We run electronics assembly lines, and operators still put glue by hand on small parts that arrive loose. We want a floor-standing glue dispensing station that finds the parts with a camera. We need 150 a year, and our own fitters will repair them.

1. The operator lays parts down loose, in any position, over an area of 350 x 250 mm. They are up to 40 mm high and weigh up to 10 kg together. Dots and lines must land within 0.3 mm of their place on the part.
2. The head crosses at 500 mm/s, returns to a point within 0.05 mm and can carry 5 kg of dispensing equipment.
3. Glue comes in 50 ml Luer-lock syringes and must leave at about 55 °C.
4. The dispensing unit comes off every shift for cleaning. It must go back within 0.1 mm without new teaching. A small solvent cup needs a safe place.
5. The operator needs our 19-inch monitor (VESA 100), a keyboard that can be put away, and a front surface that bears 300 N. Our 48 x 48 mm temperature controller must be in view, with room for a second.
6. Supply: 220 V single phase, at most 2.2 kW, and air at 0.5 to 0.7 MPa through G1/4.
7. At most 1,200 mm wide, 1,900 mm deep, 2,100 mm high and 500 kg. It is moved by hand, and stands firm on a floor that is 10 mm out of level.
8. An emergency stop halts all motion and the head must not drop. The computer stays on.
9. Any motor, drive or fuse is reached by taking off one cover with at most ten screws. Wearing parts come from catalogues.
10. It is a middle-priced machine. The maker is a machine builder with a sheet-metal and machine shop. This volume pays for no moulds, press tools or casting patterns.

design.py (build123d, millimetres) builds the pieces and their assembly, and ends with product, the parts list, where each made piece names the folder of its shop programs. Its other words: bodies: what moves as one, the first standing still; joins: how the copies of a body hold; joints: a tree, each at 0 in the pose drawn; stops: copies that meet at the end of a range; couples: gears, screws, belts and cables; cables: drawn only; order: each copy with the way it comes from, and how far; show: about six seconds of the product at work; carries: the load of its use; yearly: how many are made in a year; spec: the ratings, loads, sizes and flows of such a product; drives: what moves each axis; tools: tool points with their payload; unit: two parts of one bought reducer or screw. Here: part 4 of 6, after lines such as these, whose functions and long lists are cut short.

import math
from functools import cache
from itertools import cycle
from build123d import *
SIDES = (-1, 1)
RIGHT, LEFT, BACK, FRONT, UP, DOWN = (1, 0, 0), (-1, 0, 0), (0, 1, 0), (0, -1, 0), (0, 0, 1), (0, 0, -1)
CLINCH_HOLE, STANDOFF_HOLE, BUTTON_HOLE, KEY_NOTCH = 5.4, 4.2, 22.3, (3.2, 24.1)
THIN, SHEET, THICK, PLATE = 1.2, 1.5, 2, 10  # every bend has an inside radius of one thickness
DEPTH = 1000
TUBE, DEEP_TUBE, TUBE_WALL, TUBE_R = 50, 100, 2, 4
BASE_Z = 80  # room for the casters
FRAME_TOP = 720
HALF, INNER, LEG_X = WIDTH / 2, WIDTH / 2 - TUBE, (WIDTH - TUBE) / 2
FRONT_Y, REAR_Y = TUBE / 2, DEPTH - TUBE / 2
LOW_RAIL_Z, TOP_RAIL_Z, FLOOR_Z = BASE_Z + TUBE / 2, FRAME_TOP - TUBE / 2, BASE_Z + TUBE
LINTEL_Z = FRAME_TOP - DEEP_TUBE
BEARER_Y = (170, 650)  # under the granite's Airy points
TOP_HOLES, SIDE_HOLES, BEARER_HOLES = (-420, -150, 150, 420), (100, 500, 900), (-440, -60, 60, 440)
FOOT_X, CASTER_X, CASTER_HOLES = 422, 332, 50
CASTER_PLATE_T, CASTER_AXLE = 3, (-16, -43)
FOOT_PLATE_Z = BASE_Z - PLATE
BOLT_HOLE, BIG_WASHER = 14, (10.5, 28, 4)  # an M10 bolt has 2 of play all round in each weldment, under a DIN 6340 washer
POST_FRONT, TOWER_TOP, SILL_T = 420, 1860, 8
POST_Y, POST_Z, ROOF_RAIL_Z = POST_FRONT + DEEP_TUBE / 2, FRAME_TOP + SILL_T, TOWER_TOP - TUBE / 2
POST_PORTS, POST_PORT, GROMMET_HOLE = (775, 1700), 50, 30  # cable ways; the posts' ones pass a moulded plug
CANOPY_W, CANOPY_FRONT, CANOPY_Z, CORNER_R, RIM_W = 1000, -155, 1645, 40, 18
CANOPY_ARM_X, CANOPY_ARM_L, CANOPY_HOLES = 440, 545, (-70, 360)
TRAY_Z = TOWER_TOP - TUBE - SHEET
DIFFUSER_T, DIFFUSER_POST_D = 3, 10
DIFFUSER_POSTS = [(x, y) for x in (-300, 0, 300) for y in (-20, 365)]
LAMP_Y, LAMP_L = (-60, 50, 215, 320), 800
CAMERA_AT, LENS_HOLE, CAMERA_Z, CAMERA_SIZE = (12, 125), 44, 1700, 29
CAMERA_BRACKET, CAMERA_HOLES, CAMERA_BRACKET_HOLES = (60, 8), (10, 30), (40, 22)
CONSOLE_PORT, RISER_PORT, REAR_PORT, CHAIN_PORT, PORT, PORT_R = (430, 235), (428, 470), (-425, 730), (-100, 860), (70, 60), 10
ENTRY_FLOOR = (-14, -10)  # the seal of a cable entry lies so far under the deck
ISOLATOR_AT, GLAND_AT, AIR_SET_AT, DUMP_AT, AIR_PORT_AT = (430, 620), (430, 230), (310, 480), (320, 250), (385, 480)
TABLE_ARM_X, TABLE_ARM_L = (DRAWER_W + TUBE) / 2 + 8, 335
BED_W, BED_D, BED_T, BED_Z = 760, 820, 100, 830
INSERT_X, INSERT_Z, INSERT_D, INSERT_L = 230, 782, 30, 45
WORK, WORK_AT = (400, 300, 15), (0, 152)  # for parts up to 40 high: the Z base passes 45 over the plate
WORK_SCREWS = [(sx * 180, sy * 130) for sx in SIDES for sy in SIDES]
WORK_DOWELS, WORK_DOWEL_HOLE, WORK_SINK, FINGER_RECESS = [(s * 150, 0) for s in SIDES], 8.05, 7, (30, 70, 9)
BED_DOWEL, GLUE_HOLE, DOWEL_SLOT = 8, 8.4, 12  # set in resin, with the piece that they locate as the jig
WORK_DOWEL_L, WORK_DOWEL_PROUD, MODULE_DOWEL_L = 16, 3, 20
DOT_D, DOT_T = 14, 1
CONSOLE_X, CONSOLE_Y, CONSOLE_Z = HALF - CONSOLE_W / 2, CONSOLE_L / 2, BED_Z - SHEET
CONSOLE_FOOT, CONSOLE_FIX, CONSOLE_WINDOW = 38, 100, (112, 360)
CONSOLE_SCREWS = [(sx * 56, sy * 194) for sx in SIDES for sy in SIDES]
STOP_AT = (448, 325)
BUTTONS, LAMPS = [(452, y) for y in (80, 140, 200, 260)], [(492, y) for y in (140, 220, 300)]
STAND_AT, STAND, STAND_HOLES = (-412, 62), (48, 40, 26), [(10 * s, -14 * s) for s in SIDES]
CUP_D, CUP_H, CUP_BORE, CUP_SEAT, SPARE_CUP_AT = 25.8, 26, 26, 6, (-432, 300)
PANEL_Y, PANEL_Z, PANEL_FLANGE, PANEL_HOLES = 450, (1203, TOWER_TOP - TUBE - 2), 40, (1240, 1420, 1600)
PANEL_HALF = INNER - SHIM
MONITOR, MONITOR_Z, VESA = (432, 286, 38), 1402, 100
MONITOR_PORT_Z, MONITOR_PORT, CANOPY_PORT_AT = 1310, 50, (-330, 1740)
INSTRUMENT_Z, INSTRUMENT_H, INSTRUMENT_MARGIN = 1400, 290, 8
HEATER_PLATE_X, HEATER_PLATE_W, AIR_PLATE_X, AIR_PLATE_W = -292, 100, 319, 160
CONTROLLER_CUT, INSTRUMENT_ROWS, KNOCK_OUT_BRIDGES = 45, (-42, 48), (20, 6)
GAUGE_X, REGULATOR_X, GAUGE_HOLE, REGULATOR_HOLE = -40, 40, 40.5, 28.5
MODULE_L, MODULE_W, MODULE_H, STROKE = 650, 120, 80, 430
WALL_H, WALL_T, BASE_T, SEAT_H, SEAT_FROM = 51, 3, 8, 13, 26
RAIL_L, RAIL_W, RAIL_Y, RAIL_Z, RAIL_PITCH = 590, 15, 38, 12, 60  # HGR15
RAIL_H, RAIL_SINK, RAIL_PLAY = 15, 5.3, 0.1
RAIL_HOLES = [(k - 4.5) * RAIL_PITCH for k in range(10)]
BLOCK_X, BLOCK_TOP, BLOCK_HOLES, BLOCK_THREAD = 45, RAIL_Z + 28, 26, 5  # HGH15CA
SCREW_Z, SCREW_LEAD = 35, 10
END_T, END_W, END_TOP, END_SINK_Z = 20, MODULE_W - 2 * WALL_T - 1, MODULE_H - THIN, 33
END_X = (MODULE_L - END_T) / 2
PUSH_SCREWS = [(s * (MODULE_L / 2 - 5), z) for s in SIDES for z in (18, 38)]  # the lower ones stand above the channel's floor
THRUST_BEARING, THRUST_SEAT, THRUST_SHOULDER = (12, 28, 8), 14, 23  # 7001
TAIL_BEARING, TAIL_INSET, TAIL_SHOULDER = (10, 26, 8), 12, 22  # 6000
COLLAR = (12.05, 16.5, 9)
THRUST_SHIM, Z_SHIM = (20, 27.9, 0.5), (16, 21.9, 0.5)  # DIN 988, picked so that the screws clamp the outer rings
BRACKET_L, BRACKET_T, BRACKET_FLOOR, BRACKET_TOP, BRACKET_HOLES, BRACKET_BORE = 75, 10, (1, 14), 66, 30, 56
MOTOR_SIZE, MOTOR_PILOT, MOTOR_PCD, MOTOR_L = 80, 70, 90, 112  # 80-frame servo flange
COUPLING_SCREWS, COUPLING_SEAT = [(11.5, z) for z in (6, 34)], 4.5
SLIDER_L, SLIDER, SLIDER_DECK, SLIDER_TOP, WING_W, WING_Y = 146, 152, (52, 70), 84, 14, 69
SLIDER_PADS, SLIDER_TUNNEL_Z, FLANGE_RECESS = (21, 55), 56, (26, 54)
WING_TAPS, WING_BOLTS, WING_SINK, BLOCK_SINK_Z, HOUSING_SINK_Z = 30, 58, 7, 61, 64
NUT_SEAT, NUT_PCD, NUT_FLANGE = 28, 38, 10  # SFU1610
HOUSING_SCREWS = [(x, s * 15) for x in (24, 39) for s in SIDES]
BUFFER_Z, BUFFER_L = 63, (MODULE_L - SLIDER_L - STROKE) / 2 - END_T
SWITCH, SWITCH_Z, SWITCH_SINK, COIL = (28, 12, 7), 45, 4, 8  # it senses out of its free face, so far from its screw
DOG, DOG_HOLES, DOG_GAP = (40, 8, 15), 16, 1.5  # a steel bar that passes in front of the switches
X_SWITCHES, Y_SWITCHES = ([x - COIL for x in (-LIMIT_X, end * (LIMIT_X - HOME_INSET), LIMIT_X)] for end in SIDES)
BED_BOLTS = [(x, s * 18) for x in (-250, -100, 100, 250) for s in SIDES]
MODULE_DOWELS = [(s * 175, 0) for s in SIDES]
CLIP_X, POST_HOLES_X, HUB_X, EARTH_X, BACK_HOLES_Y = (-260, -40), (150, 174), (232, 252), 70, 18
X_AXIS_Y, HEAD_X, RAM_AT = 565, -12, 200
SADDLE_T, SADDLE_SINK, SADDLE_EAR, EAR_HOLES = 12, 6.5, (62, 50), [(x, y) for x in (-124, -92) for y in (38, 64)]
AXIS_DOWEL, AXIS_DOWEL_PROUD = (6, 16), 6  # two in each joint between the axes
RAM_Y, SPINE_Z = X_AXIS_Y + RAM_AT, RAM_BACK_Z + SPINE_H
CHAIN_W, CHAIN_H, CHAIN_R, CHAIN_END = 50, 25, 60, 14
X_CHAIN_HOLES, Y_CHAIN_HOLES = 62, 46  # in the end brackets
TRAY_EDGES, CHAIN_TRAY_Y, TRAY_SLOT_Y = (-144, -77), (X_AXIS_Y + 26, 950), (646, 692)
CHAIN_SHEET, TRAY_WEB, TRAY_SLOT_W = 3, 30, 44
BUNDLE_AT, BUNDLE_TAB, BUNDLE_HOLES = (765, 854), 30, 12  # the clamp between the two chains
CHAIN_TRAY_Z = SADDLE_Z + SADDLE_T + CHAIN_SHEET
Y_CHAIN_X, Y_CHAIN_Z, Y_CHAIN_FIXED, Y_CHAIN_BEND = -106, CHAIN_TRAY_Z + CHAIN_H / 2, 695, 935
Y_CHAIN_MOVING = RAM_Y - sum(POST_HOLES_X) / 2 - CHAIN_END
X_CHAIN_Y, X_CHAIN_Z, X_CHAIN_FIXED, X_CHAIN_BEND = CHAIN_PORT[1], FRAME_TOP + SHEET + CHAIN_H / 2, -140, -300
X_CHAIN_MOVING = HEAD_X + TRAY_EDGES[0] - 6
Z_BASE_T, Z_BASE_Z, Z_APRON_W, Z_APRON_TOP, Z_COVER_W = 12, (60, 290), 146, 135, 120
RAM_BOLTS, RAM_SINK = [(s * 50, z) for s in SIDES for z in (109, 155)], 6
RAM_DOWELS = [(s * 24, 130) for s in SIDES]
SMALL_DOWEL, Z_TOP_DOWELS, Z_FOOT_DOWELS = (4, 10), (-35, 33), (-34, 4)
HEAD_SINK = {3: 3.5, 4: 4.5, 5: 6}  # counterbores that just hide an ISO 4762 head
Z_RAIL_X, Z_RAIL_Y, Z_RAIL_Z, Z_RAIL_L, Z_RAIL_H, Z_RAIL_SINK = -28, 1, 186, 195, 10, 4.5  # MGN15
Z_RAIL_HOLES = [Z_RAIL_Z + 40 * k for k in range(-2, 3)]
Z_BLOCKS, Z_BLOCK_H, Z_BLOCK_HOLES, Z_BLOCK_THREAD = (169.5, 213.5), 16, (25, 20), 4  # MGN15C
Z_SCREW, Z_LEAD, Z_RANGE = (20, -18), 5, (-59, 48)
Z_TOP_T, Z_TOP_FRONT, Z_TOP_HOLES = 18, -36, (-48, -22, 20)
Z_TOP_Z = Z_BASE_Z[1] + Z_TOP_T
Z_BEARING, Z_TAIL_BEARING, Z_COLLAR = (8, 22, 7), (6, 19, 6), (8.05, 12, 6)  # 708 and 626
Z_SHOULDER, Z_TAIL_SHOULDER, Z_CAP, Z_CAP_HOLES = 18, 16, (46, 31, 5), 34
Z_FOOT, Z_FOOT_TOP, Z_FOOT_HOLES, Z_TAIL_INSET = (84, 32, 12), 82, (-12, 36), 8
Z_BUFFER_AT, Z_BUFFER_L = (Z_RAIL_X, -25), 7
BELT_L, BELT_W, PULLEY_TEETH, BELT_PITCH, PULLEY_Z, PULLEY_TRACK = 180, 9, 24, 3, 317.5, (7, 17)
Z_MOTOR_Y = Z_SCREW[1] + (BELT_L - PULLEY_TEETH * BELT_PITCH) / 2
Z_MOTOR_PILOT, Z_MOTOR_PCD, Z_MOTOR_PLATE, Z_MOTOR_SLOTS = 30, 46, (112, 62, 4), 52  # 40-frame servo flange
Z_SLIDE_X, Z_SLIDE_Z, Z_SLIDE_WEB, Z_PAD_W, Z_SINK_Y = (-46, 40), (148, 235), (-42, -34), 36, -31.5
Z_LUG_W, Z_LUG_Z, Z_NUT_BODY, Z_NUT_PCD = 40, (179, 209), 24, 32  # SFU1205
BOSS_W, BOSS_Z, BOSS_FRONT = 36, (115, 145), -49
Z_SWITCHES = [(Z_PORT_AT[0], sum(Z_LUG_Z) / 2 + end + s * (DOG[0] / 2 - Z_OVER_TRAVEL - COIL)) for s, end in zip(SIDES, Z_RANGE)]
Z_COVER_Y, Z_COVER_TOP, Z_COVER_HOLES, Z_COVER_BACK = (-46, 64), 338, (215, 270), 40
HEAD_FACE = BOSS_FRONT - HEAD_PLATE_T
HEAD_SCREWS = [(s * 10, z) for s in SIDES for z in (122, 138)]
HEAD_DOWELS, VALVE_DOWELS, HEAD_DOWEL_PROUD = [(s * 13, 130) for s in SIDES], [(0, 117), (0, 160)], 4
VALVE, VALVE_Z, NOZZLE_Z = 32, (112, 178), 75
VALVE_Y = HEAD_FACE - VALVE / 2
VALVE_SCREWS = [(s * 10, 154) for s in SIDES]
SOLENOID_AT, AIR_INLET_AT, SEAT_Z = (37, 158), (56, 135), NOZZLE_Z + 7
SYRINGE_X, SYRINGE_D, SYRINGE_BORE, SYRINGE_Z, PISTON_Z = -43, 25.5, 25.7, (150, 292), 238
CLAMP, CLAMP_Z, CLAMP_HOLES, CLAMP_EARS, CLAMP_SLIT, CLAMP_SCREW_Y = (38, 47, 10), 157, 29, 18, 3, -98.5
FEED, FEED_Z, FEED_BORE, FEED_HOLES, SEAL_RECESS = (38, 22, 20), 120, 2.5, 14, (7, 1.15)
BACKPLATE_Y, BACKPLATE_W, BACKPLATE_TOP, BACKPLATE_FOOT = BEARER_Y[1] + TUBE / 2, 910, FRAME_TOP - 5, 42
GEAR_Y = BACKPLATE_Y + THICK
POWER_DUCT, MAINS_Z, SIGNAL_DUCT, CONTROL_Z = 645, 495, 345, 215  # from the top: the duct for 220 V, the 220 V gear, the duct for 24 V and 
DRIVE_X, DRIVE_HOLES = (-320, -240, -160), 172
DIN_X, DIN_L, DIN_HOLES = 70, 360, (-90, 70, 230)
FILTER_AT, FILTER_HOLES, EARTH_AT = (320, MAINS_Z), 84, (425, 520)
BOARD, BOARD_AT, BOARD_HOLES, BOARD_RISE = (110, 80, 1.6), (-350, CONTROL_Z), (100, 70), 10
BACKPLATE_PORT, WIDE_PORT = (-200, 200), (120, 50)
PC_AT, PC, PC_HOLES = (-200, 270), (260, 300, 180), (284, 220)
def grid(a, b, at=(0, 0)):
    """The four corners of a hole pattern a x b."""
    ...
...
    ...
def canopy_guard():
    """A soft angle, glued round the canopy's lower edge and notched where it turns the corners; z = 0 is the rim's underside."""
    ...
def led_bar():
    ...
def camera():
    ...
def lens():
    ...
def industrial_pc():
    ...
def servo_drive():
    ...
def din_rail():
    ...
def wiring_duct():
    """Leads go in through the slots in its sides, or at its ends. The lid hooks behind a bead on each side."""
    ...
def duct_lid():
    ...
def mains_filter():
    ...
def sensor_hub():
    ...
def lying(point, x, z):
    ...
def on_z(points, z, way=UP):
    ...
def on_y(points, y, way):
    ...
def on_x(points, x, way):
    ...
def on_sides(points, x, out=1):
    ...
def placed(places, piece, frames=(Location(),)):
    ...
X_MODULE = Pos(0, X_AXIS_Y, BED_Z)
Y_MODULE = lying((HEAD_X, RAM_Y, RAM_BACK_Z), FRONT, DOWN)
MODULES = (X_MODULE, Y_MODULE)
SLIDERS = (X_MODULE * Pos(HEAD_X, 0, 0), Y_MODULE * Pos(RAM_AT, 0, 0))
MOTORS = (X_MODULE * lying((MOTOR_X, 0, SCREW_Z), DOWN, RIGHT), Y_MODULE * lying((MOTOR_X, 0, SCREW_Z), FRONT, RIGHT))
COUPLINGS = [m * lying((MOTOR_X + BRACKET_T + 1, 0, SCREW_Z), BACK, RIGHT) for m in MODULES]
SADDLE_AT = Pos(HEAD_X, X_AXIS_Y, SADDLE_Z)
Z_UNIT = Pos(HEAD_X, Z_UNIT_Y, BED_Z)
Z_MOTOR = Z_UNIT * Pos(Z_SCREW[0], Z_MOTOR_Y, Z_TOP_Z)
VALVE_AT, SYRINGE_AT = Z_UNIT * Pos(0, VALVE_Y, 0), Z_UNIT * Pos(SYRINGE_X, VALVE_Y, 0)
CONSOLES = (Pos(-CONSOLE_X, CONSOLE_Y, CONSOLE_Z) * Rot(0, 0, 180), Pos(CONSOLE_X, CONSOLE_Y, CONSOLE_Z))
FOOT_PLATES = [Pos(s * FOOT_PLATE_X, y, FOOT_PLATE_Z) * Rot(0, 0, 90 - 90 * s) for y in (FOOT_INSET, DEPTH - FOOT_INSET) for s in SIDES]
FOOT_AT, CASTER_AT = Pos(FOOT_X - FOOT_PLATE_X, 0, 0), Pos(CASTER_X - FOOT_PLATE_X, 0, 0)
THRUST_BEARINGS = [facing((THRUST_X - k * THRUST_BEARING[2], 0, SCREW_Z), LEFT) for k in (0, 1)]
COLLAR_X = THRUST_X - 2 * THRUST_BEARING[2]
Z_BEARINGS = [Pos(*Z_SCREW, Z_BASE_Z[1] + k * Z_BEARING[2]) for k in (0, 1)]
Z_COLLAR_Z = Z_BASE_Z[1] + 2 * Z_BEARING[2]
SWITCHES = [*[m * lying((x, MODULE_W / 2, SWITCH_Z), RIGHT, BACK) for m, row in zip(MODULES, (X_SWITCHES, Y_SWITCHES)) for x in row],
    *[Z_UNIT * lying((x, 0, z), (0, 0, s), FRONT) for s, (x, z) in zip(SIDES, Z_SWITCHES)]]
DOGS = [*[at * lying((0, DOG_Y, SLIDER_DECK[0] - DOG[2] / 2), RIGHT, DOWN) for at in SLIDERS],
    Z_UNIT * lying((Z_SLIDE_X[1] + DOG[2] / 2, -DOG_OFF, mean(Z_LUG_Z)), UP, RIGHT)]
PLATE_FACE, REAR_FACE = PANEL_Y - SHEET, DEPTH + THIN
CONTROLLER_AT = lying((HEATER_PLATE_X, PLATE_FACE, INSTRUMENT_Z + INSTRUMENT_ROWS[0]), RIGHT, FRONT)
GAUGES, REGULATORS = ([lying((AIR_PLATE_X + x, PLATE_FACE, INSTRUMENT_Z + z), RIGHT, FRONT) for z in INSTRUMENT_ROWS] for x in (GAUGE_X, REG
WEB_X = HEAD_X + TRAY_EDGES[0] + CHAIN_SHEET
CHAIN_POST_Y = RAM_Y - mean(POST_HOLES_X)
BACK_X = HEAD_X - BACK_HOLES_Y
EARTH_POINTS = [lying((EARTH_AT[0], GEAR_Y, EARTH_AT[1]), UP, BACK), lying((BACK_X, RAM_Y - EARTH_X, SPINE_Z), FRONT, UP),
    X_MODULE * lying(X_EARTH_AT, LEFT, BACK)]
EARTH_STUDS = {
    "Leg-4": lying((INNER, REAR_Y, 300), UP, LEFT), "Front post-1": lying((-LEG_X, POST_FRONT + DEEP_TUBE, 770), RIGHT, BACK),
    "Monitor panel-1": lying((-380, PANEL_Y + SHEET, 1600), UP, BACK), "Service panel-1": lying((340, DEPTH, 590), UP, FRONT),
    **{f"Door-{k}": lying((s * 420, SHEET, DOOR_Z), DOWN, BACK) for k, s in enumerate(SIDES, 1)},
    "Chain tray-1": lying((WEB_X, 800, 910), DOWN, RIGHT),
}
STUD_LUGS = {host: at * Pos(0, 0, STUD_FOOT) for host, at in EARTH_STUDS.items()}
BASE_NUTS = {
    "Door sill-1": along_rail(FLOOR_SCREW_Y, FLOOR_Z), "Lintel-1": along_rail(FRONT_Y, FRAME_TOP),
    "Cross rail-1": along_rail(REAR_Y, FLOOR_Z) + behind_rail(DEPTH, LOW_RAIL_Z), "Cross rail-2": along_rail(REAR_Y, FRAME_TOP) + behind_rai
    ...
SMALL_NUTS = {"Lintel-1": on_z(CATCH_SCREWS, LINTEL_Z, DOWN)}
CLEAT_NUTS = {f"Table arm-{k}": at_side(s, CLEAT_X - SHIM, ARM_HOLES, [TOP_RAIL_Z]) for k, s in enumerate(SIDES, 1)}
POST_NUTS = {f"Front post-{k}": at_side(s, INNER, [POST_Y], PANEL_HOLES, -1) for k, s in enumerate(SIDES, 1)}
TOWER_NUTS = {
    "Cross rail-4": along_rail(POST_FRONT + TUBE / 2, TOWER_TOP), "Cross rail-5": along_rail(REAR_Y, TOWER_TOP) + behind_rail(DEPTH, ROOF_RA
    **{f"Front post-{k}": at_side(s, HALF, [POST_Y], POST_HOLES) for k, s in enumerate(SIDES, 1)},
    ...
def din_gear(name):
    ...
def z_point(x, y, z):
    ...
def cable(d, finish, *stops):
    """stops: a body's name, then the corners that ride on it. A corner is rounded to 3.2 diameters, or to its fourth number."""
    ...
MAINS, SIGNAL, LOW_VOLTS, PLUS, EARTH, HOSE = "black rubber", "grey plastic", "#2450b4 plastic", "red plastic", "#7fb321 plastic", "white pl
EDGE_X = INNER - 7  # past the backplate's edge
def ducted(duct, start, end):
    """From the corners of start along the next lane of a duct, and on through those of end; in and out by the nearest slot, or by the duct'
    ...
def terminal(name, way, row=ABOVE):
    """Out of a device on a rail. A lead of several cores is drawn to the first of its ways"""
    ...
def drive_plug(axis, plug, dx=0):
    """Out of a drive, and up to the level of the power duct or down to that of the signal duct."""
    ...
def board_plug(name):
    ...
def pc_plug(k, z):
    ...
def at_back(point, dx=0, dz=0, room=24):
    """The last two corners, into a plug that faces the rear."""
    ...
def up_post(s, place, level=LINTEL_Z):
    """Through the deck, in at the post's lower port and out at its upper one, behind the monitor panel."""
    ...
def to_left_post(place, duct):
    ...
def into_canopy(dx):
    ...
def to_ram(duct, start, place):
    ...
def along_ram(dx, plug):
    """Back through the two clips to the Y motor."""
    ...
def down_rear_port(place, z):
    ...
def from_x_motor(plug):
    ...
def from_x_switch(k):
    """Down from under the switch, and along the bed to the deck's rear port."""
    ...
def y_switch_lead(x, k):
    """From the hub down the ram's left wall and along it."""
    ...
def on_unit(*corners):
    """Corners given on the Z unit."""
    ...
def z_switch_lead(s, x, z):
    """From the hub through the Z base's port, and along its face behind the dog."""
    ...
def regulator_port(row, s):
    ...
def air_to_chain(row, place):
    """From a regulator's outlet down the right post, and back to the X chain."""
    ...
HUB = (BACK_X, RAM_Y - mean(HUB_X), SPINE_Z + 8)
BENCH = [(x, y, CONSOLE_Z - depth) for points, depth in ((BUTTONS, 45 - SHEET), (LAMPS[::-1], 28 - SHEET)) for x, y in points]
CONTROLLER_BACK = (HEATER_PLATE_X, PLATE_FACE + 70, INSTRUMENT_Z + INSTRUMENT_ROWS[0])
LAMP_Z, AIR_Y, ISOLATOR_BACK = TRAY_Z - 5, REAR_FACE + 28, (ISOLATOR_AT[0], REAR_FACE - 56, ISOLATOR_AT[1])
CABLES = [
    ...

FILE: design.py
    # right console
    cable(5, SIGNAL, *ducted(SIGNAL_DUCT, terminal("Safety relay", 1), [(EDGE_X, CONSOLE_PORT[1] + 120, SIGNAL_DUCT)]),
          *[(CONSOLE_PORT[0], CONSOLE_PORT[1] + 15, z) for z in (SIGNAL_DUCT, FRAME_TOP + 22)], (*STOP_AT, FRAME_TOP + 22), (*STOP_AT, BED_Z - 50)),
    cable(5, SIGNAL, *at_back(pc_plug(4, 270), room=40)[::-1], (CONSOLE_PORT[0], POST_Y, 270), (CONSOLE_PORT[0], CONSOLE_PORT[1] - 15, 270),
          (CONSOLE_PORT[0], CONSOLE_PORT[1] - 15, FRAME_TOP + 22),
          (*BENCH[0][:2], FRAME_TOP + 22), BENCH[0]),
    *[cable(2, SIGNAL, (a[0], a[1] + 3, a[2]), (a[0], a[1] + 3, FRAME_TOP + 45), (b[0], b[1] - 3, FRAME_TOP + 45), (b[0], b[1] - 3, b[2]))
      for a, b in [*zip(BENCH, BENCH[1:] + BENCH[:1]), (BENCH[3], (*STOP_AT, BED_Z - 50))]],

    # left post: monitor, camera, lights and temperature controller
    cable(6, MAINS, *ducted(POWER_DUCT, terminal("Terminal row", 9), to_left_post(0, POWER_DUCT)), (-100, POST_Y + 20, POST_PORTS[1]),
          *at_back((-6, PANEL_Y, MONITOR_PORT_Z), room=40)),
    cable(6, MAINS, *at_back(pc_plug(0, 270), room=34)[::-1], *up_post(-1, 1, 270), (-80, POST_Y + 20, POST_PORTS[1] - 8),
          *at_back((6, PANEL_Y, MONITOR_PORT_Z), room=40)),
    cable(5, SIGNAL, *at_back(pc_plug(1, 255), room=42)[::-1], *up_post(-1, 2, 255), *into_canopy(5),
          (CANOPY_PORT_AT[0] + 5, CAMERA_AT[1] - 4, CAMERA_Z + 80), (CAMERA_AT[0], CAMERA_AT[1] - 4, CAMERA_Z + 80),
          (CAMERA_AT[0], CAMERA_AT[1] - 4, CAMERA_Z + 50)),
    cable(4, LOW_VOLTS, *ducted(SIGNAL_DUCT, board_plug("lights"), to_left_post(3, SIGNAL_DUCT)), *into_canopy(-5), (-LAMP_L / 2 - 20, LAMP_Y[3] + 30, LAMP_Z - 15),
          (-LAMP_L / 2 - 20, LAMP_Y[3], LAMP_Z), (-LAMP_L / 2, LAMP_Y[3], LAMP_Z)),
    *[cable(4, LOW_VOLTS, *[(s * (LAMP_L / 2 + out), y, LAMP_Z) for out, y in ((0, a), (18, a), (18, b), (0, b))])
        for s, a, b in zip((1, -1, 1), LAMP_Y, LAMP_Y[1:])],
    cable(4, LOW_VOLTS, *ducted(SIGNAL_DUCT, terminal("Fuse row", 5), to_left_post(4, SIGNAL_DUCT)), *at_back(CONTROLLER_BACK, -10, 10)),

    # X axis; the motor's white lead climbs over it and goes down in front
    cable(6, HOSE, *from_x_motor("motor"), (MOTOR_X - MOTOR_PLUGS["motor"], X_AXIS_Y + 79, BED_Z + MODULE_H), (MOTOR_X - 11, RISER_PORT[1] + 18, BED_Z + MODULE_H),
          *ducted(POWER_DUCT, [(MOTOR_X - 11, RISER_PORT[1] + 18, POWER_DUCT), (-EDGE_X, POST_Y + 90, POWER_DUCT)], drive_plug("x", "motor", 4)[::-1])),
    cable(6, MAINS, *from_x_motor("encoder"), *ducted(SIGNAL_DUCT, down_rear_port(5, BED_Z + SCREW_Z), drive_plug("x", "encoder", -6)[::-1])),
    *[cable(3, MAINS, *ducted(SIGNAL_DUCT, from_x_switch(k), terminal("Sensor row", k)[::-1])) for k in range(len(X_SWITCHES))],

    # through both chains
    cable(6, MAINS, *to_ram(POWER_DUCT, drive_plug("y", "motor", 4), 0), *along_ram(-4, "motor")),
    cable(6, MAINS, *to_ram(SIGNAL_DUCT, drive_plug("y", "encoder", -6), 1), *along_ram(4, "encoder")),
    *[cable(d, MAINS, *to_ram(duct, start, place), *at_back(z_point(Z_SCREW[0], Z_MOTOR_Y + 29, Z_TOP_Z - MOTOR_PLUGS[plug]), room=45))
      for plug, d, duct, start, place in (("motor", 6, POWER_DUCT, drive_plug("z", "motor", 4), 2), ("encoder", 6, SIGNAL_DUCT, drive_plug("z", "encoder", -6), 3),
                                          ("brake", 5, SIGNAL_DUCT, terminal("Brake relay", 2), 8))],
    cable(6, SIGNAL, *to_ram(SIGNAL_DUCT, terminal("Sensor row", 3), 4), (HUB[0] - 30, HUB[1], SPINE_Z + 45), (*HUB[:2], SPINE_Z + 45), (*HUB[:2], SPINE_Z + 16)),
    cable(4, MAINS, *to_ram(SIGNAL_DUCT, terminal("Heater relay", 1), 5),
          *on_unit((-72, 40, 238, 30), (-230, -60, 135, 14), "head", (-30, -125, 180, 60), (0, -125, 95), (0, VALVE_Y - 19, 95))),
    cable(6, HOSE, *air_to_chain(0, 6), *on_unit((72, 128, 226), (72, 20, 195), (250, -30, 150), "head", (135, VALVE_Y, 170, 60),
          (100, VALVE_Y, AIR_INLET_AT[1]), (AIR_INLET_AT[0] + 4, VALVE_Y, AIR_INLET_AT[1]))),
    cable(4, HOSE, *air_to_chain(1, 7), *on_unit((80, 135, 226), (80, 10, 186), (235, -40, 148), (62, -52, 192), "head", (-8, -52, 218),
          (-24, -94, 232), (-112, -94, 262, 55), (-104, VALVE_Y, 346, 28), (SYRINGE_X, VALVE_Y, 346, 18), (SYRINGE_X, VALVE_Y, SYRINGE_Z[1] + 32))),

    # on the ram
    *[cable(3, MAINS, "ram", *y_switch_lead(x, k)) for k, x in enumerate(Y_SWITCHES)],
    *[cable(3, MAINS, "ram", *z_switch_lead(s, *at)) for s, at in zip(SIDES, Z_SWITCHES)],
    cable(4, MAINS, "ram", (HUB[0] + 14, HUB[1] + 12, HUB[2]), (HEAD_X + 66, HUB[1] + 12, HUB[2]),
          *on_unit((66, 60, 290, 30), (200, -40, 195, 13), "head", (SOLENOID_AT[0], VALVE_Y, 245, 25), (SOLENOID_AT[0], VALVE_Y, SOLENOID_AT[1] + 47))),

    # air
    cable(8, HOSE, (AIR_SET_AT[0] + 40, AIR_Y, AIR_SET_AT[1]), (AIR_PORT_AT[0], AIR_Y, AIR_PORT_AT[1]), (AIR_PORT_AT[0], DEPTH - 40, AIR_PORT_AT[1]),
          (AIR_PORT_AT[0], DEPTH - 15, DUMP_AT[1] + 10),
          (DUMP_AT[0] + 34, DEPTH - 15, DUMP_AT[1] + 10)),
    cable(8, HOSE, (DUMP_AT[0] - 34, DEPTH - 15, DUMP_AT[1] + 10), (DUMP_AT[0] - 70, DEPTH - 15, DUMP_AT[1] + 10), (DUMP_AT[0] - 70, DEPTH - 60, 170),
          (INNER + 10, DEPTH - 60, 170), (INNER + 10, POST_Y + 90, 170),
          *up_post(1, 0), *at_back(regulator_port(1, 1), room=50)),
    cable(6, HOSE, *at_back(regulator_port(1, 1), room=24)[::-1], *at_back(regulator_port(0, 1))),
    *[cable(4, HOSE, *at_back(regulator_port(row, -1), room=16)[::-1], *at_back((AIR_PLATE_X + GAUGE_X, PLATE_FACE + 36, INSTRUMENT_Z + z), room=42))
        for row, z in enumerate(INSTRUMENT_ROWS)],

    # heater relay: its 24 V, and the controller's lead with the pulse output and the PT100's cores
    cable(4, LOW_VOLTS, *ducted(SIGNAL_DUCT, terminal("Fuse row", 7), terminal("Heater relay", 2)[::-1])),
    cable(4, SIGNAL, *ducted(SIGNAL_DUCT, terminal("Heater relay", 0), to_left_post(5, SIGNAL_DUCT)), *at_back(CONTROLLER_BACK, 10, -10)),
]


def ways_through(port):
    """Where the leads cross the floor of a deck port's entry."""
    level = FRAME_TOP + mean(ENTRY_FLOOR)
    runs = [(Vector(a[1]) - Vector(*port, level), b[1][2] - level, lead["d"]) for lead in CABLES for a, b in zip(lead["through"], lead["through"][1:])]
    return tuple((at.X, at.Y, d) for at, end, d in runs if at.Z * end < 0 and abs(at.X) < PORT[0] / 2 and abs(at.Y) < PORT[1] / 2)


def deck_entry(name):
    return Pos(*ENTRIES[name], FRAME_TOP) * cable_entry(ways_through(ENTRIES[name]))


if __name__ == "__main__":
    assembly = Compound(children=[
        *[Pos(s * LEG_X, y, BASE_Z) * make_leg() for y in (FRONT_Y, REAR_Y) for s in SIDES],  # Leg
        Pos(0, FRONT_Y, LOW_RAIL_Z) * make_door_sill(),  # Door sill-1
        Pos(0, FRONT_Y, LINTEL_Z + DEEP_TUBE / 2) * make_lintel(),  # Lintel-1
        *[Pos(0, y, z) * make_cross_rail() for y, z in ((REAR_Y, LOW_RAIL_Z), (REAR_Y, TOP_RAIL_Z), (BEARER_Y[1], LOW_RAIL_Z), (POST_FRONT + TUBE / 2, ROOF_RAIL_Z), (REAR_Y, ROOF_RAIL_Z))],  # Cross rail
        *[Pos(s * LEG_X, DEPTH / 2, LOW_RAIL_Z) * make_lower_side_rail() for s in SIDES],  # Lower side rail
        *[Pos(s * LEG_X, DEPTH / 2, TOP_RAIL_Z) * make_upper_side_rail() for s in SIDES],  # Upper side rail
        *[Pos(0, y, TOP_RAIL_Z) * make_bearer() for y in BEARER_Y],  # Bearer
        *placed(on_z(BED_PADS + TOWER_BOLTS, FRAME_TOP - TUBE), make_crush_tube()),  # Crush tube
        *[Pos(x, y, FRAME_TOP) * make_bed_pad() for x, y in BED_PADS],  # Bed pad
        *[Pos(s * TABLE_ARM_X, 0, TOP_RAIL_Z) * Rot(0, 45 - 45 * s, 0) * make_table_arm() for s in SIDES],  # Table arm
        *placed(FOOT_PLATES, make_foot_plate()),  # Foot plate
        *placed(sum(BASE_NUTS.values(), []), rivet_nut(5)),  # Base rivet nut
        *placed(sum(SMALL_NUTS.values(), []), rivet_nut(4)),  # Small rivet nut
        *placed(sum(CLEAT_NUTS.values(), []), spacer_nut()),  # Arm spacer nut
        *placed([FOOT_AT * Pos(0, 0, -FOOT_PLATE_Z)], levelling_foot(), FOOT_PLATES),  # Levelling foot
        *placed([FOOT_AT * Rot(180, 0, 0)], hex_nut(16, 24, 14.8), FOOT_PLATES),  # Foot nut
        *placed([CASTER_AT], caster_fork(), FOOT_PLATES),  # Caster fork
        *placed([CASTER_AT * facing((CASTER_AXLE[0], 0, CASTER_AXLE[1]), BACK)], caster_wheel(), FOOT_PLATES),  # Caster wheel
        *placed([CASTER_AT * at for at in on_z(grid(CASTER_HOLES, CASTER_HOLES), -CASTER_PLATE_T, DOWN)], cap_screw(6, 12), FOOT_PLATES),  # Caster screw
        Pos(0, 0, FLOOR_Z) * make_floor(),  # Floor-1
        *placed(on_z(FLOOR_SCREWS, FLOOR_Z + SHEET), button_screw(5, 12)),  # Floor screw
        *placed(on_z(grid(*PC_HOLES, PC_AT), FLOOR_Z, DOWN), clinch_nut()),  # Floor nut
        Pos(0, 0, FRAME_TOP) * make_deck(),  # Deck-1
        *placed(on_z(DECK_SCREWS, FRAME_TOP + SHEET), button_screw(5, 12)),  # Deck screw
        Pos(*CONSOLE_PORT, FRAME_TOP) * edge_grommet(*PORT, SHEET),  # Deck grommet-1
        deck_entry("Chain entry"),  # Chain entry-1
        deck_entry("Rear entry"),  # Rear entry-1
        deck_entry("Left entry"),  # Left entry-1
        deck_entry("Right entry"),  # Right entry-1

        Pos(0, 0, BED_Z) * granite_bed(),  # Granite bed-1
        *placed([facing((s * INSERT_X, y, INSERT_Z), way) for y, way in ((0, FRONT), (BED_D, BACK)) for s in SIDES], make_lifting_insert()),  # Lifting insert
        *placed(on_z(BED_PADS, FRAME_TOP - TUBE, DOWN), washer(*BIG_WASHER)),  # Bed washer
        *placed(on_z(BED_PADS, FRAME_TOP - TUBE - BIG_WASHER[2], DOWN), cap_screw(10, 80)),  # Bed bolt
        Pos(*WORK_AT, BED_Z) * make_work_plate(),  # Work plate-1
        *placed(on_z(WORK_DOWELS, BED_Z + WORK_DOWEL_PROUD, DOWN), dowel(BED_DOWEL, WORK_DOWEL_L), [Pos(*WORK_AT)]),  # Work dowel
        *placed(on_z(WORK_SCREWS, BED_Z + WORK[2] - WORK_SINK), cap_screw(6, 20), [Pos(*WORK_AT)]),  # Work screw
        Pos(*WORK_AT, BED_Z + WORK[2] - DOT_T) * pin(DOT_D, DOT_T),  # Calibration dot-1

        X_MODULE * make_x_base(),  # X base-1
        Y_MODULE * make_y_base(),  # Y base-1
        *placed(on_z(BED_BOLTS, BASE_T), cap_screw(6, 20), [X_MODULE]),  # Module bolt
        *placed(on_z(MODULE_DOWELS, BASE_T, DOWN), dowel(BED_DOWEL, MODULE_DOWEL_L), [X_MODULE]),  # Module dowel
        *placed([Pos(0, s * RAIL_Y, RAIL_Z) for s in SIDES], guide_rail(RAIL_L, RAIL_H, tuple(RAIL_HOLES), 4, RAIL_SINK), MODULES),  # Guide rail
        *placed(on_z(RAIL_SCREWS, RAIL_Z + RAIL_H - RAIL_SINK), cap_screw(4, 16), MODULES),  # Rail screw
        *placed([Pos(x, y, RAIL_Z) for x, y in BLOCKS], guide_block(61.4, 34, BLOCK_TOP - RAIL_Z, RAIL_H, (BLOCK_HOLES, BLOCK_HOLES), 4, BLOCK_THREAD), SLIDERS),  # Guide block
        *[at * make_slider() for at in SLIDERS],  # Slider
        *placed(on_z(BLOCK_SCREWS, BLOCK_SINK_Z), cap_screw(4, 25), SLIDERS),  # Block screw
        *[at * make_nut_housing() for at in SLIDERS],  # Nut housing
        *placed([Pos(0, 0, SLIDER_TUNNEL_Z)], make_nut_shim(), SLIDERS),  # Nut shim
        *placed(on_z(HOUSING_SCREWS, HOUSING_SINK_Z), cap_screw(5, 16), SLIDERS),  # Housing screw
        *placed([lying((NUT_FLANGE / 2, 0, SCREW_Z), BACK, LEFT)], ball_nut(16, NUT_SEAT, 48, 40, 57, NUT_PCD, 5), SLIDERS),  # Ball nut
        *placed(on_x(NUT_SCREWS, -NUT_FLANGE / 2, LEFT), cap_screw(5, 20), SLIDERS),  # Nut screw
        *placed([Pos(0, 0, SCREW_Z)], ball_screw(), MODULES),  # Ball screw
        *placed([Pos(-END_X, 0, 0)], make_drive_block(), MODULES),  # Drive block
        *placed([Pos(END_X, 0, 0)], make_end_block(), MODULES),  # End block
        *placed(on_z(END_SCREWS, END_SINK_Z), cap_screw(6, 30), MODULES),  # End screw
        *placed(on_y(PUSH_SCREWS, -END_W / 2 - 4, FRONT), set_screw(4, 4), MODULES),  # Push screw
        *placed([facing((s * (END_X - END_T / 2), 0, BUFFER_Z), (-s, 0, 0)) for s in SIDES], buffer(12, BUFFER_L), MODULES),  # Buffer
        *placed(THRUST_BEARINGS, inner_ring(THRUST_BEARING), MODULES),  # Thrust inner ring
        *placed(THRUST_BEARINGS, outer_ring(THRUST_BEARING), MODULES),  # Thrust outer ring
        *placed([facing((TAIL_X, 0, SCREW_Z), RIGHT)], inner_ring(TAIL_BEARING), MODULES),  # Tail inner ring
        *placed([facing((TAIL_X, 0, SCREW_Z), RIGHT)], outer_ring(TAIL_BEARING), MODULES),  # Tail outer ring
        *placed([facing((TAIL_X + TAIL_BEARING[2], 0, SCREW_Z), RIGHT)], circlip(9.6, 13, 1), MODULES),  # Tail circlip
        *placed([facing((COLLAR_X, 0, SCREW_Z), LEFT)], make_bearing_collar(), MODULES),  # Bearing collar
        *placed([facing((COLLAR_X, 0, SCREW_Z), LEFT)], washer(*THRUST_SHIM), MODULES),  # Thrust shim
        *placed([facing((COLLAR_X - COLLAR[2], 0, SCREW_Z), LEFT)], locknut(12, 22, 8), MODULES),  # Locknut
        *placed([Pos(-MODULE_L / 2, 0, 0)], make_motor_bracket(), MODULES),  # Motor bracket
        *placed(on_x(BRACKET_SCREWS, -MODULE_L / 2 - BRACKET_T, LEFT), cap_screw(5, 20), MODULES),  # Bracket screw
        *placed(COUPLINGS, coupling()),  # Coupling
        *placed(on_y(COUPLING_SCREWS, COUPLING_SEAT, BACK), cap_screw(3, 12), COUPLINGS),  # Coupling screw
        *[at * servo_case(MOTOR_SIZE, MOTOR_L, MOTOR_PILOT, MOTOR_PCD, 6, 14, ("motor", "encoder")) for at in MOTORS],  # Servo stator
        *[at * servo_rotor(MOTOR_SIZE, MOTOR_L, 14, 30, False) for at in MOTORS],  # Servo rotor
        *placed(on_x(MOTOR_SCREWS, MOTOR_X - MOTOR_SIZE / 10, LEFT), cap_screw(6, 16), MODULES),  # Motor screw
        *placed([Pos(0, 0, MODULE_H)], make_module_cover(), MODULES),  # Module cover
        *placed(on_z(COVER_SCREWS, MODULE_H), button_screw(4, 8), MODULES),  # Module cover screw
        *placed(SWITCHES, proximity_switch()),  # Proximity switch
        *placed([Pos(0, 0, SWITCH[2] - SWITCH_SINK)], cap_screw(3, 6), SWITCHES),  # Switch screw
        *placed(DOGS, make_switch_dog()),  # Switch dog
        *placed([Pos(x, 0, DOG[2] / 2) for x in both(DOG_HOLES)], button_screw(3, 20), DOGS),  # Dog screw
        SADDLE_AT * make_saddle(),  # Saddle-1
        *placed(on_z(X_DOWELS, -AXIS_DOWEL_PROUD) + on_z(Y_DOWELS, SADDLE_T + AXIS_DOWEL_PROUD, DOWN), dowel(*AXIS_DOWEL), [SADDLE_AT]),  # Saddle dowel
        *placed(on_z(grid(2 * WING_TAPS, 2 * WING_Y), SADDLE_T - SADDLE_SINK), cap_screw(6, 16), [SADDLE_AT]),  # Saddle screw
        *placed(on_z(grid(2 * WING_BOLTS, 2 * WING_Y), SLIDER_DECK[0] + WING_SINK, DOWN), cap_screw(6, 35), SLIDERS[1:]),  # Wing bolt

        Pos(HEAD_X, 0, CHAIN_TRAY_Z) * make_chain_tray(),  # Chain tray-1

        *placed(on_z(EAR_HOLES, SADDLE_T + CHAIN_SHEET), button_screw(5, 12), [SADDLE_AT]),  # Tray screw
        Pos(HEAD_X + Y_CHAIN_X, mean(TRAY_SLOT_Y), CHAIN_TRAY_Z - CHAIN_SHEET) * edge_grommet(TRAY_SLOT_W, span(TRAY_SLOT_Y), CHAIN_SHEET),  # Tray grommet-1
        Pos(WEB_X, *BUNDLE_AT) * bundle_clamp(),  # Bundle clamp-1
        *placed(on_x(BUNDLE_SCREWS, WEB_X - CHAIN_SHEET, LEFT), button_screw(4, 12)),  # Bundle screw
        Pos(HEAD_X, CHAIN_POST_Y, SPINE_Z) * make_chain_post(),  # Chain post-1
        *[Pos(BACK_X, RAM_Y - x, SPINE_Z) * cable_clip() for x in CLIP_X],  # Cable clip
        *placed([Pos(BACK_X, RAM_Y - x, SPINE_Z + t) for xs, t in ((POST_HOLES_X, CHAIN_SHEET), (CLIP_X, THICK)) for x in xs], button_screw(5, 10)),  # Ram screw
        Pos(BACK_X, RAM_Y - mean(HUB_X), SPINE_Z) * sensor_hub(),  # Sensor hub-1
        *placed(on_z([(BACK_X, RAM_Y - x) for x in HUB_X], SPINE_Z + 6), cap_screw(5, 12)),  # Hub screw
        lying((X_CHAIN_FIXED, X_CHAIN_Y, X_CHAIN_Z), LEFT, UP) * drag_chain(X_CHAIN_FIXED - X_CHAIN_BEND, X_CHAIN_HOLES, True),  # X chain fixed run-1
        lying((X_CHAIN_MOVING, X_CHAIN_Y, X_CHAIN_Z + 2 * CHAIN_R), LEFT, DOWN) * drag_chain(X_CHAIN_MOVING - X_CHAIN_BEND, X_CHAIN_HOLES, False),  # X chain moving run-1
        lying((HEAD_X + Y_CHAIN_X, Y_CHAIN_FIXED, Y_CHAIN_Z), BACK, UP) * drag_chain(Y_CHAIN_BEND - Y_CHAIN_FIXED, Y_CHAIN_HOLES, True),  # Y chain fixed run-1
        lying((HEAD_X + Y_CHAIN_X, Y_CHAIN_MOVING, Y_CHAIN_Z + 2 * CHAIN_R), BACK, DOWN) * drag_chain(Y_CHAIN_BEND - Y_CHAIN_MOVING, Y_CHAIN_HOLES, False),  # Y chain moving run-1
        *placed(on_z(X_CHAIN_FEET, FRAME_TOP, DOWN), button_screw(4, 12)),  # Chain screw
        *placed(on_z(X_CHAIN_HEADS, X_CHAIN_TOP + CHAIN_SHEET) + on_z(Y_CHAIN_FEET, CHAIN_TRAY_Z - CHAIN_SHEET, DOWN), button_screw(4, 12), [Pos(HEAD_X, 0, 0)]),  # Chain screw
        *placed(on_z([(x, CHAIN_POST_Y) for x in both(Y_CHAIN_HOLES, HEAD_X + Y_CHAIN_X)], Y_CHAIN_TOP + CHAIN_SHEET), button_screw(4, 12)),  # Chain screw

        Z_UNIT * make_z_base(),  # Z base-1
        *placed(on_y(RAM_BOLTS, RAM_SINK, FRONT), cap_screw(6, 16), [Z_UNIT]),  # Ram bolt
        *placed(on_y(RAM_DOWELS, Z_BASE_T - AXIS_DOWEL_PROUD, BACK), dowel(*AXIS_DOWEL), [Z_UNIT]),  # Ram dowel
        *placed(on_y([(x, Z_FOOT_Z) for x in Z_FOOT_DOWELS], -SMALL_DOWEL[1] / 2, BACK), dowel(*SMALL_DOWEL), [Z_UNIT]),  # Z dowel
        *placed(on_z([(x, Z_BASE_T / 2) for x in Z_TOP_DOWELS], Z_BASE_Z[1] - SMALL_DOWEL[1] / 2), dowel(*SMALL_DOWEL), [Z_UNIT]),  # Z dowel
        Z_UNIT * lying((Z_RAIL_X, Z_RAIL_Y, Z_RAIL_Z), UP, FRONT) * guide_rail(Z_RAIL_L, Z_RAIL_H, tuple(z - Z_RAIL_Z for z in Z_RAIL_HOLES), 3, Z_RAIL_SINK),  # Z rail-1
        *placed(on_y([(Z_RAIL_X, z) for z in Z_RAIL_HOLES], Z_RAIL_Y + Z_RAIL_SINK - Z_RAIL_H, FRONT), cap_screw(3, 12), [Z_UNIT]),  # Z rail screw
        *[Z_UNIT * lying((Z_RAIL_X, Z_RAIL_Y, z), UP, FRONT) * guide_block(42, 32, Z_BLOCK_H, Z_RAIL_H, Z_BLOCK_HOLES[::-1], 3, Z_BLOCK_THREAD) for z in Z_BLOCKS],  # Z block
        Z_UNIT * make_z_slide(),  # Z slide-1
        *placed(on_y(Z_BLOCK_SCREWS, Z_SINK_Y, FRONT), cap_screw(3, 20), [Z_UNIT]),  # Z block screw
        Z_UNIT * Pos(*Z_SCREW, Z_LUG_Z[1]) * ball_nut(12, Z_NUT_BODY, 40, 30, 40, Z_NUT_PCD, 4),  # Z ball nut-1
        *placed(on_z(Z_NUT_SCREWS, Z_LUG_Z[1] + NUT_FLANGE), cap_screw(4, 20), [Z_UNIT]),  # Z nut screw
        Z_UNIT * Pos(*Z_SCREW) * z_ball_screw(),  # Z ball screw-1
        Z_UNIT * Pos(0, 0, Z_FOOT_TOP) * make_z_foot(),  # Z foot-1
        *placed(on_y([(x, Z_FOOT_Z) for x in Z_FOOT_HOLES], Z_BASE_T - HEAD_SINK[4], BACK), cap_screw(4, 16), [Z_UNIT]),  # Z foot screw
        Z_UNIT * Pos(*Z_SCREW, Z_TAIL_Z) * inner_ring(Z_TAIL_BEARING),  # Z tail inner ring-1
        Z_UNIT * Pos(*Z_SCREW, Z_TAIL_Z) * outer_ring(Z_TAIL_BEARING),  # Z tail outer ring-1
        Z_UNIT * facing((*Z_SCREW, Z_TAIL_Z), DOWN) * circlip(5.7, 8.3, 0.7),  # Z tail circlip-1
        Z_UNIT * Pos(0, 0, Z_BASE_Z[1]) * make_z_top(),  # Z top-1
        *placed(on_z([(x, Z_BASE_T / 2) for x in Z_TOP_HOLES], Z_TOP_Z - HEAD_SINK[5]), cap_screw(5, 20), [Z_UNIT]),  # Z top screw
        *placed(Z_BEARINGS, inner_ring(Z_BEARING), [Z_UNIT]),  # Z thrust inner ring
        *placed(Z_BEARINGS, outer_ring(Z_BEARING), [Z_UNIT]),  # Z thrust outer ring
        Z_UNIT * Pos(*Z_SCREW, Z_BASE_Z[1]) * make_z_bearing_cap(),  # Z bearing cap-1
        *placed(on_z(Z_CAP_SCREWS, Z_BASE_Z[1] - Z_CAP[2], DOWN), cap_screw(3, 12), [Z_UNIT]),  # Z cap screw
        Z_UNIT * Pos(*Z_SCREW, Z_COLLAR_Z) * washer(*Z_SHIM),  # Z shim-1
        Z_UNIT * Pos(*Z_SCREW, Z_COLLAR_Z) * make_z_collar(),  # Z collar-1
        Z_UNIT * Pos(*Z_SCREW, Z_COLLAR_Z + Z_COLLAR[2]) * locknut(8, 16, 6.5),  # Z locknut-1
        *placed(on_z([Z_BUFFER_AT], Z_FOOT_TOP) + on_z([Z_BUFFER_AT], Z_BASE_Z[1], DOWN), buffer(10, Z_BUFFER_L), [Z_UNIT]),  # Z buffer
        Z_MOTOR * make_z_motor_plate(),  # Z motor plate-1
        *placed(on_z(Z_PLATE_SCREWS, Z_TOP_Z + Z_MOTOR_PLATE[2]), cap_screw(4, 12), [Z_UNIT]),  # Z plate screw
        Z_MOTOR * servo_case(40, MOTOR_L, Z_MOTOR_PILOT, Z_MOTOR_PCD, 4, 8, tuple(MOTOR_PLUGS)),  # Z servo stator-1
        Z_MOTOR * servo_rotor(40, MOTOR_L, 8, 25, True),  # Z servo rotor-1
        *placed(on_z(Z_MOTOR_SCREWS, -4, DOWN), cap_screw(4, 8), [Z_MOTOR]),  # Z motor screw
        Z_UNIT * Pos(*Z_SCREW, PULLEY_Z) * pulley(6),  # Screw pulley-1
        Z_UNIT * Pos(Z_SCREW[0], Z_MOTOR_Y, PULLEY_Z) * pulley(8),  # Motor pulley-1
        *[Z_UNIT * facing((Z_SCREW[0] + bore / 2 + 4.5, y, PULLEY_Z + 3), RIGHT) * set_screw(3, 5) for y, bore in ((Z_SCREW[1], 6), (Z_MOTOR_Y, 8))],  # Pulley set screw
        Z_UNIT * Pos(Z_SCREW[0], (Z_SCREW[1] + Z_MOTOR_Y) / 2, PULLEY_Z + mean(PULLEY_TRACK)) * belt(),  # Z belt-1
        Z_UNIT * make_z_cover(),  # Z cover-1
        *placed(on_sides([(Z_BASE_T / 2, z) for z in Z_COVER_HOLES], Z_COVER_W / 2), button_screw(3, 6), [Z_UNIT]),  # Z cover screw

        Z_UNIT * Pos(0, BOSS_FRONT, 0) * make_head_plate(),  # Head plate-1
        *placed(on_y(HEAD_SCREWS, HEAD_FACE + HEAD_SINK[4], FRONT), cap_screw(4, 12), [Z_UNIT]),  # Head screw
        *placed(on_y(HEAD_DOWELS, BOSS_FRONT + HEAD_DOWEL_PROUD, FRONT) + on_y(VALVE_DOWELS[:1], HEAD_FACE - HEAD_DOWEL_PROUD, BACK), dowel(*SMALL_DOWEL), [Z_UNIT]),  # Head dowel
        Z_UNIT * lying((VALVE_DOWELS[1][0], HEAD_FACE - HEAD_DOWEL_PROUD + SMALL_DOWEL[1], VALVE_DOWELS[1][1]), RIGHT, FRONT) * diamond_pin(),  # Diamond pin-1
        SYRINGE_AT * Pos(0, 0, CLAMP_Z) * make_syringe_clamp(),  # Syringe clamp-1
        *placed(on_y(CLAMP_SCREWS, BOSS_FRONT - HEAD_SINK[3], BACK), cap_screw(3, 10), [Z_UNIT]),  # Clamp fixing screw
        Z_UNIT * facing((SYRINGE_X - CLAMP_EARS / 2, CLAMP_SCREW_Y, CLAMP_Z), LEFT) * cap_screw(4, 16),  # Clamp screw-1
        VALVE_AT * valve_body(),  # Valve body-1
        VALVE_AT * valve_needle(),  # Valve needle-1
        VALVE_AT * Pos(0, 0, VALVE_Z[1]) * valve_knob(),  # Stroke knob-1
        VALVE_AT * Pos(SOLENOID_AT[0], 0, SOLENOID_AT[1]) * valve_solenoid(),  # Valve solenoid-1
        VALVE_AT * Pos(0, 0, SEAT_Z) * nozzle_heater(),  # Nozzle heater-1
        VALVE_AT * facing((AIR_INLET_AT[0], 0, AIR_INLET_AT[1]), RIGHT) * push_fitting(),  # Valve air fitting-1
        *placed(on_y(VALVE_SCREWS, HEAD_FACE - VALVE, FRONT), cap_screw(4, 40), [Z_UNIT]),  # Valve screw
        VALVE_AT * Pos(-VALVE / 2, 0, FEED_Z) * make_feed_block(),  # Feed block-1
        VALVE_AT * facing((-(VALVE + SEAL_RECESS[1]) / 2, 0, FEED_Z), RIGHT) * o_ring(4, 1.5),  # Feed seal-1
        *placed(on_x(FEED_SCREWS, -VALVE / 2 - FEED[0], LEFT), cap_screw(3, 45), [Z_UNIT]),  # Feed screw
        SYRINGE_AT * Pos(0, 0, LUER_Z) * luer_adapter(),  # Luer adapter-1
        SYRINGE_AT * syringe_barrel(),  # Syringe barrel-1
        SYRINGE_AT * Pos(0, 0, PISTON_Z) * syringe_piston(),  # Syringe piston-1
        SYRINGE_AT * Pos(0, 0, SYRINGE_Z[1]) * syringe_cap(),  # Syringe air cap-1

        *[Pos(s * LEG_X, POST_FRONT, FRAME_TOP) * make_tower_sill() for s in SIDES],  # Tower sill
        *[Pos(s * LEG_X, POST_Y, POST_Z) * Rot(0, 0, 90 - 90 * s) * make_front_post() for s in SIDES],  # Front post
        *[Pos(s * LEG_X, REAR_Y, POST_Z) * Rot(0, 0, 45 - 45 * s) * make_rear_post() for s in SIDES],  # Rear post
        *[Pos(s * LEG_X, POST_FRONT + DEEP_TUBE, ROOF_RAIL_Z) * make_roof_rail() for s in SIDES],  # Roof rail
        *[Pos(s * CANOPY_ARM_X, POST_FRONT, ROOF_RAIL_Z) * make_canopy_arm() for s in SIDES],  # Canopy arm
        Pos(0, CAMERA_BEAM_Y, ROOF_RAIL_Z) * make_camera_beam(),  # Camera beam-1
        *placed(sum(TOWER_NUTS.values(), []), rivet_nut(5)),  # Tower rivet nut
        *placed(sum(POST_NUTS.values(), []), spacer_nut()),  # Post spacer nut
        *placed(on_z(TOWER_BOLTS, POST_Z) + on_z(TOWER_BOLTS, FRAME_TOP - TUBE, DOWN), washer(*BIG_WASHER)),  # Tower washer
        *placed(on_z(TOWER_BOLTS, POST_Z + BIG_WASHER[2]), cap_screw(10, 80)),  # Tower bolt
        *placed(on_z(TOWER_BOLTS, FRAME_TOP - TUBE - BIG_WASHER[2], DOWN), hex_nut(10, 16, 8.4)),  # Tower nut
        *placed(on_sides([(POST_Y, z) for z in POST_PORTS], INNER), grommet(TUBE_WALL, POST_PORT)),  # Post grommet
        Pos(0, PANEL_Y, 0) * make_monitor_panel(),  # Monitor panel-1
        *placed(on_sides([(POST_Y, z) for z in PANEL_HOLES], PANEL_HALF - SHEET, -1), button_screw(5, 12)),  # Panel screw
        *placed(on_y(INSTRUMENT_SCREWS, PANEL_Y + SHEET, BACK), clinch_nut()),  # Panel nut
        *placed(on_y([CANOPY_PORT_AT], PANEL_Y, BACK), grommet(SHEET)),  # Panel grommet
        Pos(0, PANEL_Y, MONITOR_Z) * monitor_case(),  # Monitor-1
        lying((0, PANEL_Y - MONITOR[2] + 8, MONITOR_Z + 3), RIGHT, FRONT) * slab(406, 253, 6),  # Monitor screen-1
        *placed(on_y(VESA_SCREWS, PANEL_Y + SHEET, BACK), button_screw(4, 10)),  # Monitor screw
        Pos(HEATER_PLATE_X, PANEL_Y, INSTRUMENT_Z) * make_heater_plate(),  # Heater plate-1
        Pos(AIR_PLATE_X, PANEL_Y, INSTRUMENT_Z) * make_air_plate(),  # Air plate-1
        *placed(on_y(INSTRUMENT_SCREWS, PLATE_FACE, FRONT), button_screw(4, 8)),  # Instrument screw
        CONTROLLER_AT * temperature_controller(),  # Temperature controller-1
        CONTROLLER_AT * Pos(0, 7, 6) * slab(40, 26, 1),  # Controller display-1
        *placed(GAUGES, panel_part(46, 7, 40, 36, 36)),  # Pressure gauge
        *placed([Pos(0, 0, 5)], gauge_dial(), GAUGES),  # Gauge dial
        *placed([facing((0, 0, -SHEET), DOWN)], washer(40, 47, 6), GAUGES),  # Gauge nut
        *placed(REGULATORS, regulator()),  # Air regulator
        *placed(REGULATORS, hex_nut(28, 36, 6)),  # Regulator nut
        Pos(0, 0, TRAY_Z) * make_light_tray(),  # Light tray-1
        *placed(on_z(LIGHT_TRAY_SCREWS, TRAY_Z, DOWN), button_screw(5, 12)),  # Light tray screw
        *[Pos(0, y, TRAY_Z) * led_bar() for y in LAMP_Y],  # LED bar
        *placed(on_z(LAMP_SCREWS, TRAY_Z + SHEET), button_screw(4, 10)),  # Lamp screw
        *[Pos(x, y, CANOPY_Z + DIFFUSER_T) * make_diffuser_post() for x, y in DIFFUSER_POSTS],  # Diffuser post
        *placed(on_z(DIFFUSER_POSTS, TRAY_Z + SHEET), button_screw(4, 10)),  # Post screw
        Pos(0, CAMERA_BRACKET_Y, 0) * make_camera_bracket(),  # Camera bracket-1
        *placed(on_y(CAMERA_BRACKET_SCREWS, CAMERA_BRACKET_Y, FRONT), button_screw(5, 20)),  # Camera bracket screw
        Pos(*CAMERA_AT, CAMERA_Z) * camera(),  # Camera-1
        Pos(*CAMERA_AT, CAMERA_Z) * lens(),  # Lens-1
        *placed(on_y([(CAMERA_AT[0], CAMERA_Z + z) for z in CAMERA_HOLES], CAMERA_BRACKET_Y + CAMERA_BRACKET[1], BACK), cap_screw(3, 12)),  # Camera screw
        Pos(0, CANOPY_FRONT, CANOPY_Z + SHEET) * make_canopy_fascia(),  # Canopy fascia-1
        Pos(0, 0, TOWER_TOP) * make_canopy_top(),  # Canopy top-1
        Pos(0, 0, CANOPY_Z) * make_canopy_rim(),  # Canopy rim-1
        Pos(0, 0, CANOPY_Z) * canopy_guard(),  # Canopy guard-1
        *placed(on_z(CANOPY_SCREWS, TOWER_TOP + SHEET), button_screw(5, 12)),  # Canopy screw
        Pos(0, 0, CANOPY_Z) * make_diffuser(),  # Diffuser-1
        *placed(on_z(DIFFUSER_POSTS, CANOPY_Z, DOWN), button_screw(4, 12)),  # Diffuser screw
        Pos(0, 0, TOWER_TOP) * make_roof(),  # Roof-1
        *placed(on_z(ROOF_SCREWS, TOWER_TOP + SHEET), button_screw(5, 12)),  # Roof screw

        Pos(0, BACKPLATE_Y, 0) * make_backplate(),  # Backplate-1
        *placed(on_y([(x, TOP_RAIL_Z) for x in BEARER_HOLES], GEAR_Y, BACK) + on_z(BACKPLATE_FEET, FLOOR_Z + SHEET + THICK), button_screw(5, 12)),  # Backplate screw
        *placed(on_y(GEAR_SCREWS, BACKPLATE_Y, FRONT), clinch_nut()),  # Gear nut
        lying((BACKPLATE_PORT[0], BACKPLATE_Y, BACKPLATE_PORT[1]), RIGHT, BACK) * edge_grommet(*WIDE_PORT, THICK),  # Backplate grommet-1
        *[Pos(x, GEAR_Y, MAINS_Z) * servo_drive() for x in DRIVE_X],  # Servo drive
        *[Pos(DIN_X, GEAR_Y, z) * din_rail() for z in (MAINS_Z, CONTROL_Z)],  # DIN rail
        *[Pos(0, GEAR_Y, z) * wiring_duct() for z in (POWER_DUCT, SIGNAL_DUCT)],  # Wiring duct
        *[Pos(0, GEAR_Y, z) * duct_lid() for z in (POWER_DUCT, SIGNAL_DUCT)],  # Duct lid
        Pos(FILTER_AT[0], GEAR_Y, FILTER_AT[1]) * mains_filter(),  # Mains filter-1
        *placed(on_y(DRIVE_SCREWS, GEAR_Y + 3, BACK) + on_y(DIN_SCREWS, GEAR_Y + 1, BACK) + on_y(FILTER_SCREWS, GEAR_Y + 1.5, BACK), button_screw(4, 8)),  # Gear screw
        *placed(on_y(DUCT_SCREWS, GEAR_Y + THICK, BACK), button_screw(4, 8)),  # Gear screw
        *placed(EARTH_POINTS, earth_lug()),  # Earth lug
        *placed([Pos(0, 0, LUG_T)], button_screw(5, 10), EARTH_POINTS),  # Earth screw
        *placed(on_y([EARTH_AT], BACKPLATE_Y, FRONT), hex_nut(5, 8, 4.7)),  # Earth nut
        *placed(EARTH_STUDS.values(), weld_stud()),  # Earth stud
        *placed(STUD_LUGS.values(), earth_lug()),  # Stud lug
        *placed([Pos(0, 0, LUG_T)], hex_nut(5, 8, 4.7), STUD_LUGS.values()),  # Stud nut
        din_gear("Breaker"),  # Breaker-1
        din_gear("Contactor"),  # Contactor-1
        din_gear("Safety relay"),  # Safety relay-1
        din_gear("Power supply"),  # Power supply-1
        din_gear("Terminal row"),  # Terminal row-1
        din_gear("Earth row"),  # Earth row-1
        din_gear("Fuse row"),  # Fuse row-1
        din_gear("Sensor row"),  # Sensor row-1
        din_gear("Brake relay"),  # Brake relay-1
        din_gear("Heater relay"),  # Heater relay-1
        *placed(on_y(BOARD_SCREWS, BACKPLATE_Y, BACK), washer(3, STANDOFF_HOLE, THICK + BOARD_RISE)),  # Board standoff
        lying((BOARD_AT[0], GEAR_Y + BOARD_RISE, BOARD_AT[1]), LEFT, BACK) * make_interface_board(),  # Interface board-1
        *placed(on_y(BOARD_SCREWS, GEAR_Y + BOARD_RISE + BOARD[2], BACK), button_screw(3, 6)),  # Board screw
        Pos(*PC_AT, FLOOR_Z + SHEET) * industrial_pc(),  # Industrial PC-1
        *placed(on_z(grid(*PC_HOLES, PC_AT), FLOOR_Z + SHEET + 1.5), button_screw(4, 8)),  # PC screw

        *placed(CONSOLES, make_console()),  # Console
        *placed(on_z(CONSOLE_SCREWS, -SHEET, DOWN), clinch_nut(), CONSOLES),  # Console nut
        *placed(on_z([(s * LEG_X, y) for s in SIDES for y in both(2 * CONSOLE_FIX, CONSOLE_Y)], FRAME_TOP + SHEET), button_screw(5, 12)),  # Console screw
        Pos(-CONSOLE_X, CONSOLE_Y, CONSOLE_Z) * make_left_console_top(),  # Left console top-1
        Pos(CONSOLE_X, CONSOLE_Y, CONSOLE_Z) * make_right_console_top(),  # Right console top-1
        *placed(on_z(CONSOLE_SCREWS, SHEET), button_screw(4, 8), CONSOLES),  # Console top screw
        Pos(*STAND_AT, BED_Z) * make_cleaning_stand(),  # Cleaning stand-1
        *placed([Pos(*STAND_AT, BED_Z + STAND[2] - CUP_SEAT), Pos(*SPARE_CUP_AT, BED_Z)], make_cleaning_cup()),  # Cleaning cup
        *placed(on_z(STAND_SCREWS + [SPARE_CUP_AT], CONSOLE_Z, DOWN), button_screw(4, 8)),  # Stand screw
        Pos(*STOP_AT, BED_Z) * panel_part(34, 14, 22, 21, 50, SHEET),  # Emergency stop-1
        Pos(*STOP_AT, BED_Z + 12) * mushroom(),  # Emergency stop head-1
        *placed(on_z(BUTTONS, BED_Z), panel_part(29, 11, 22, 21, 45)),  # Push button
        *placed(on_z(BUTTONS, BED_Z + 9), pin(23, 3)),  # Button cap
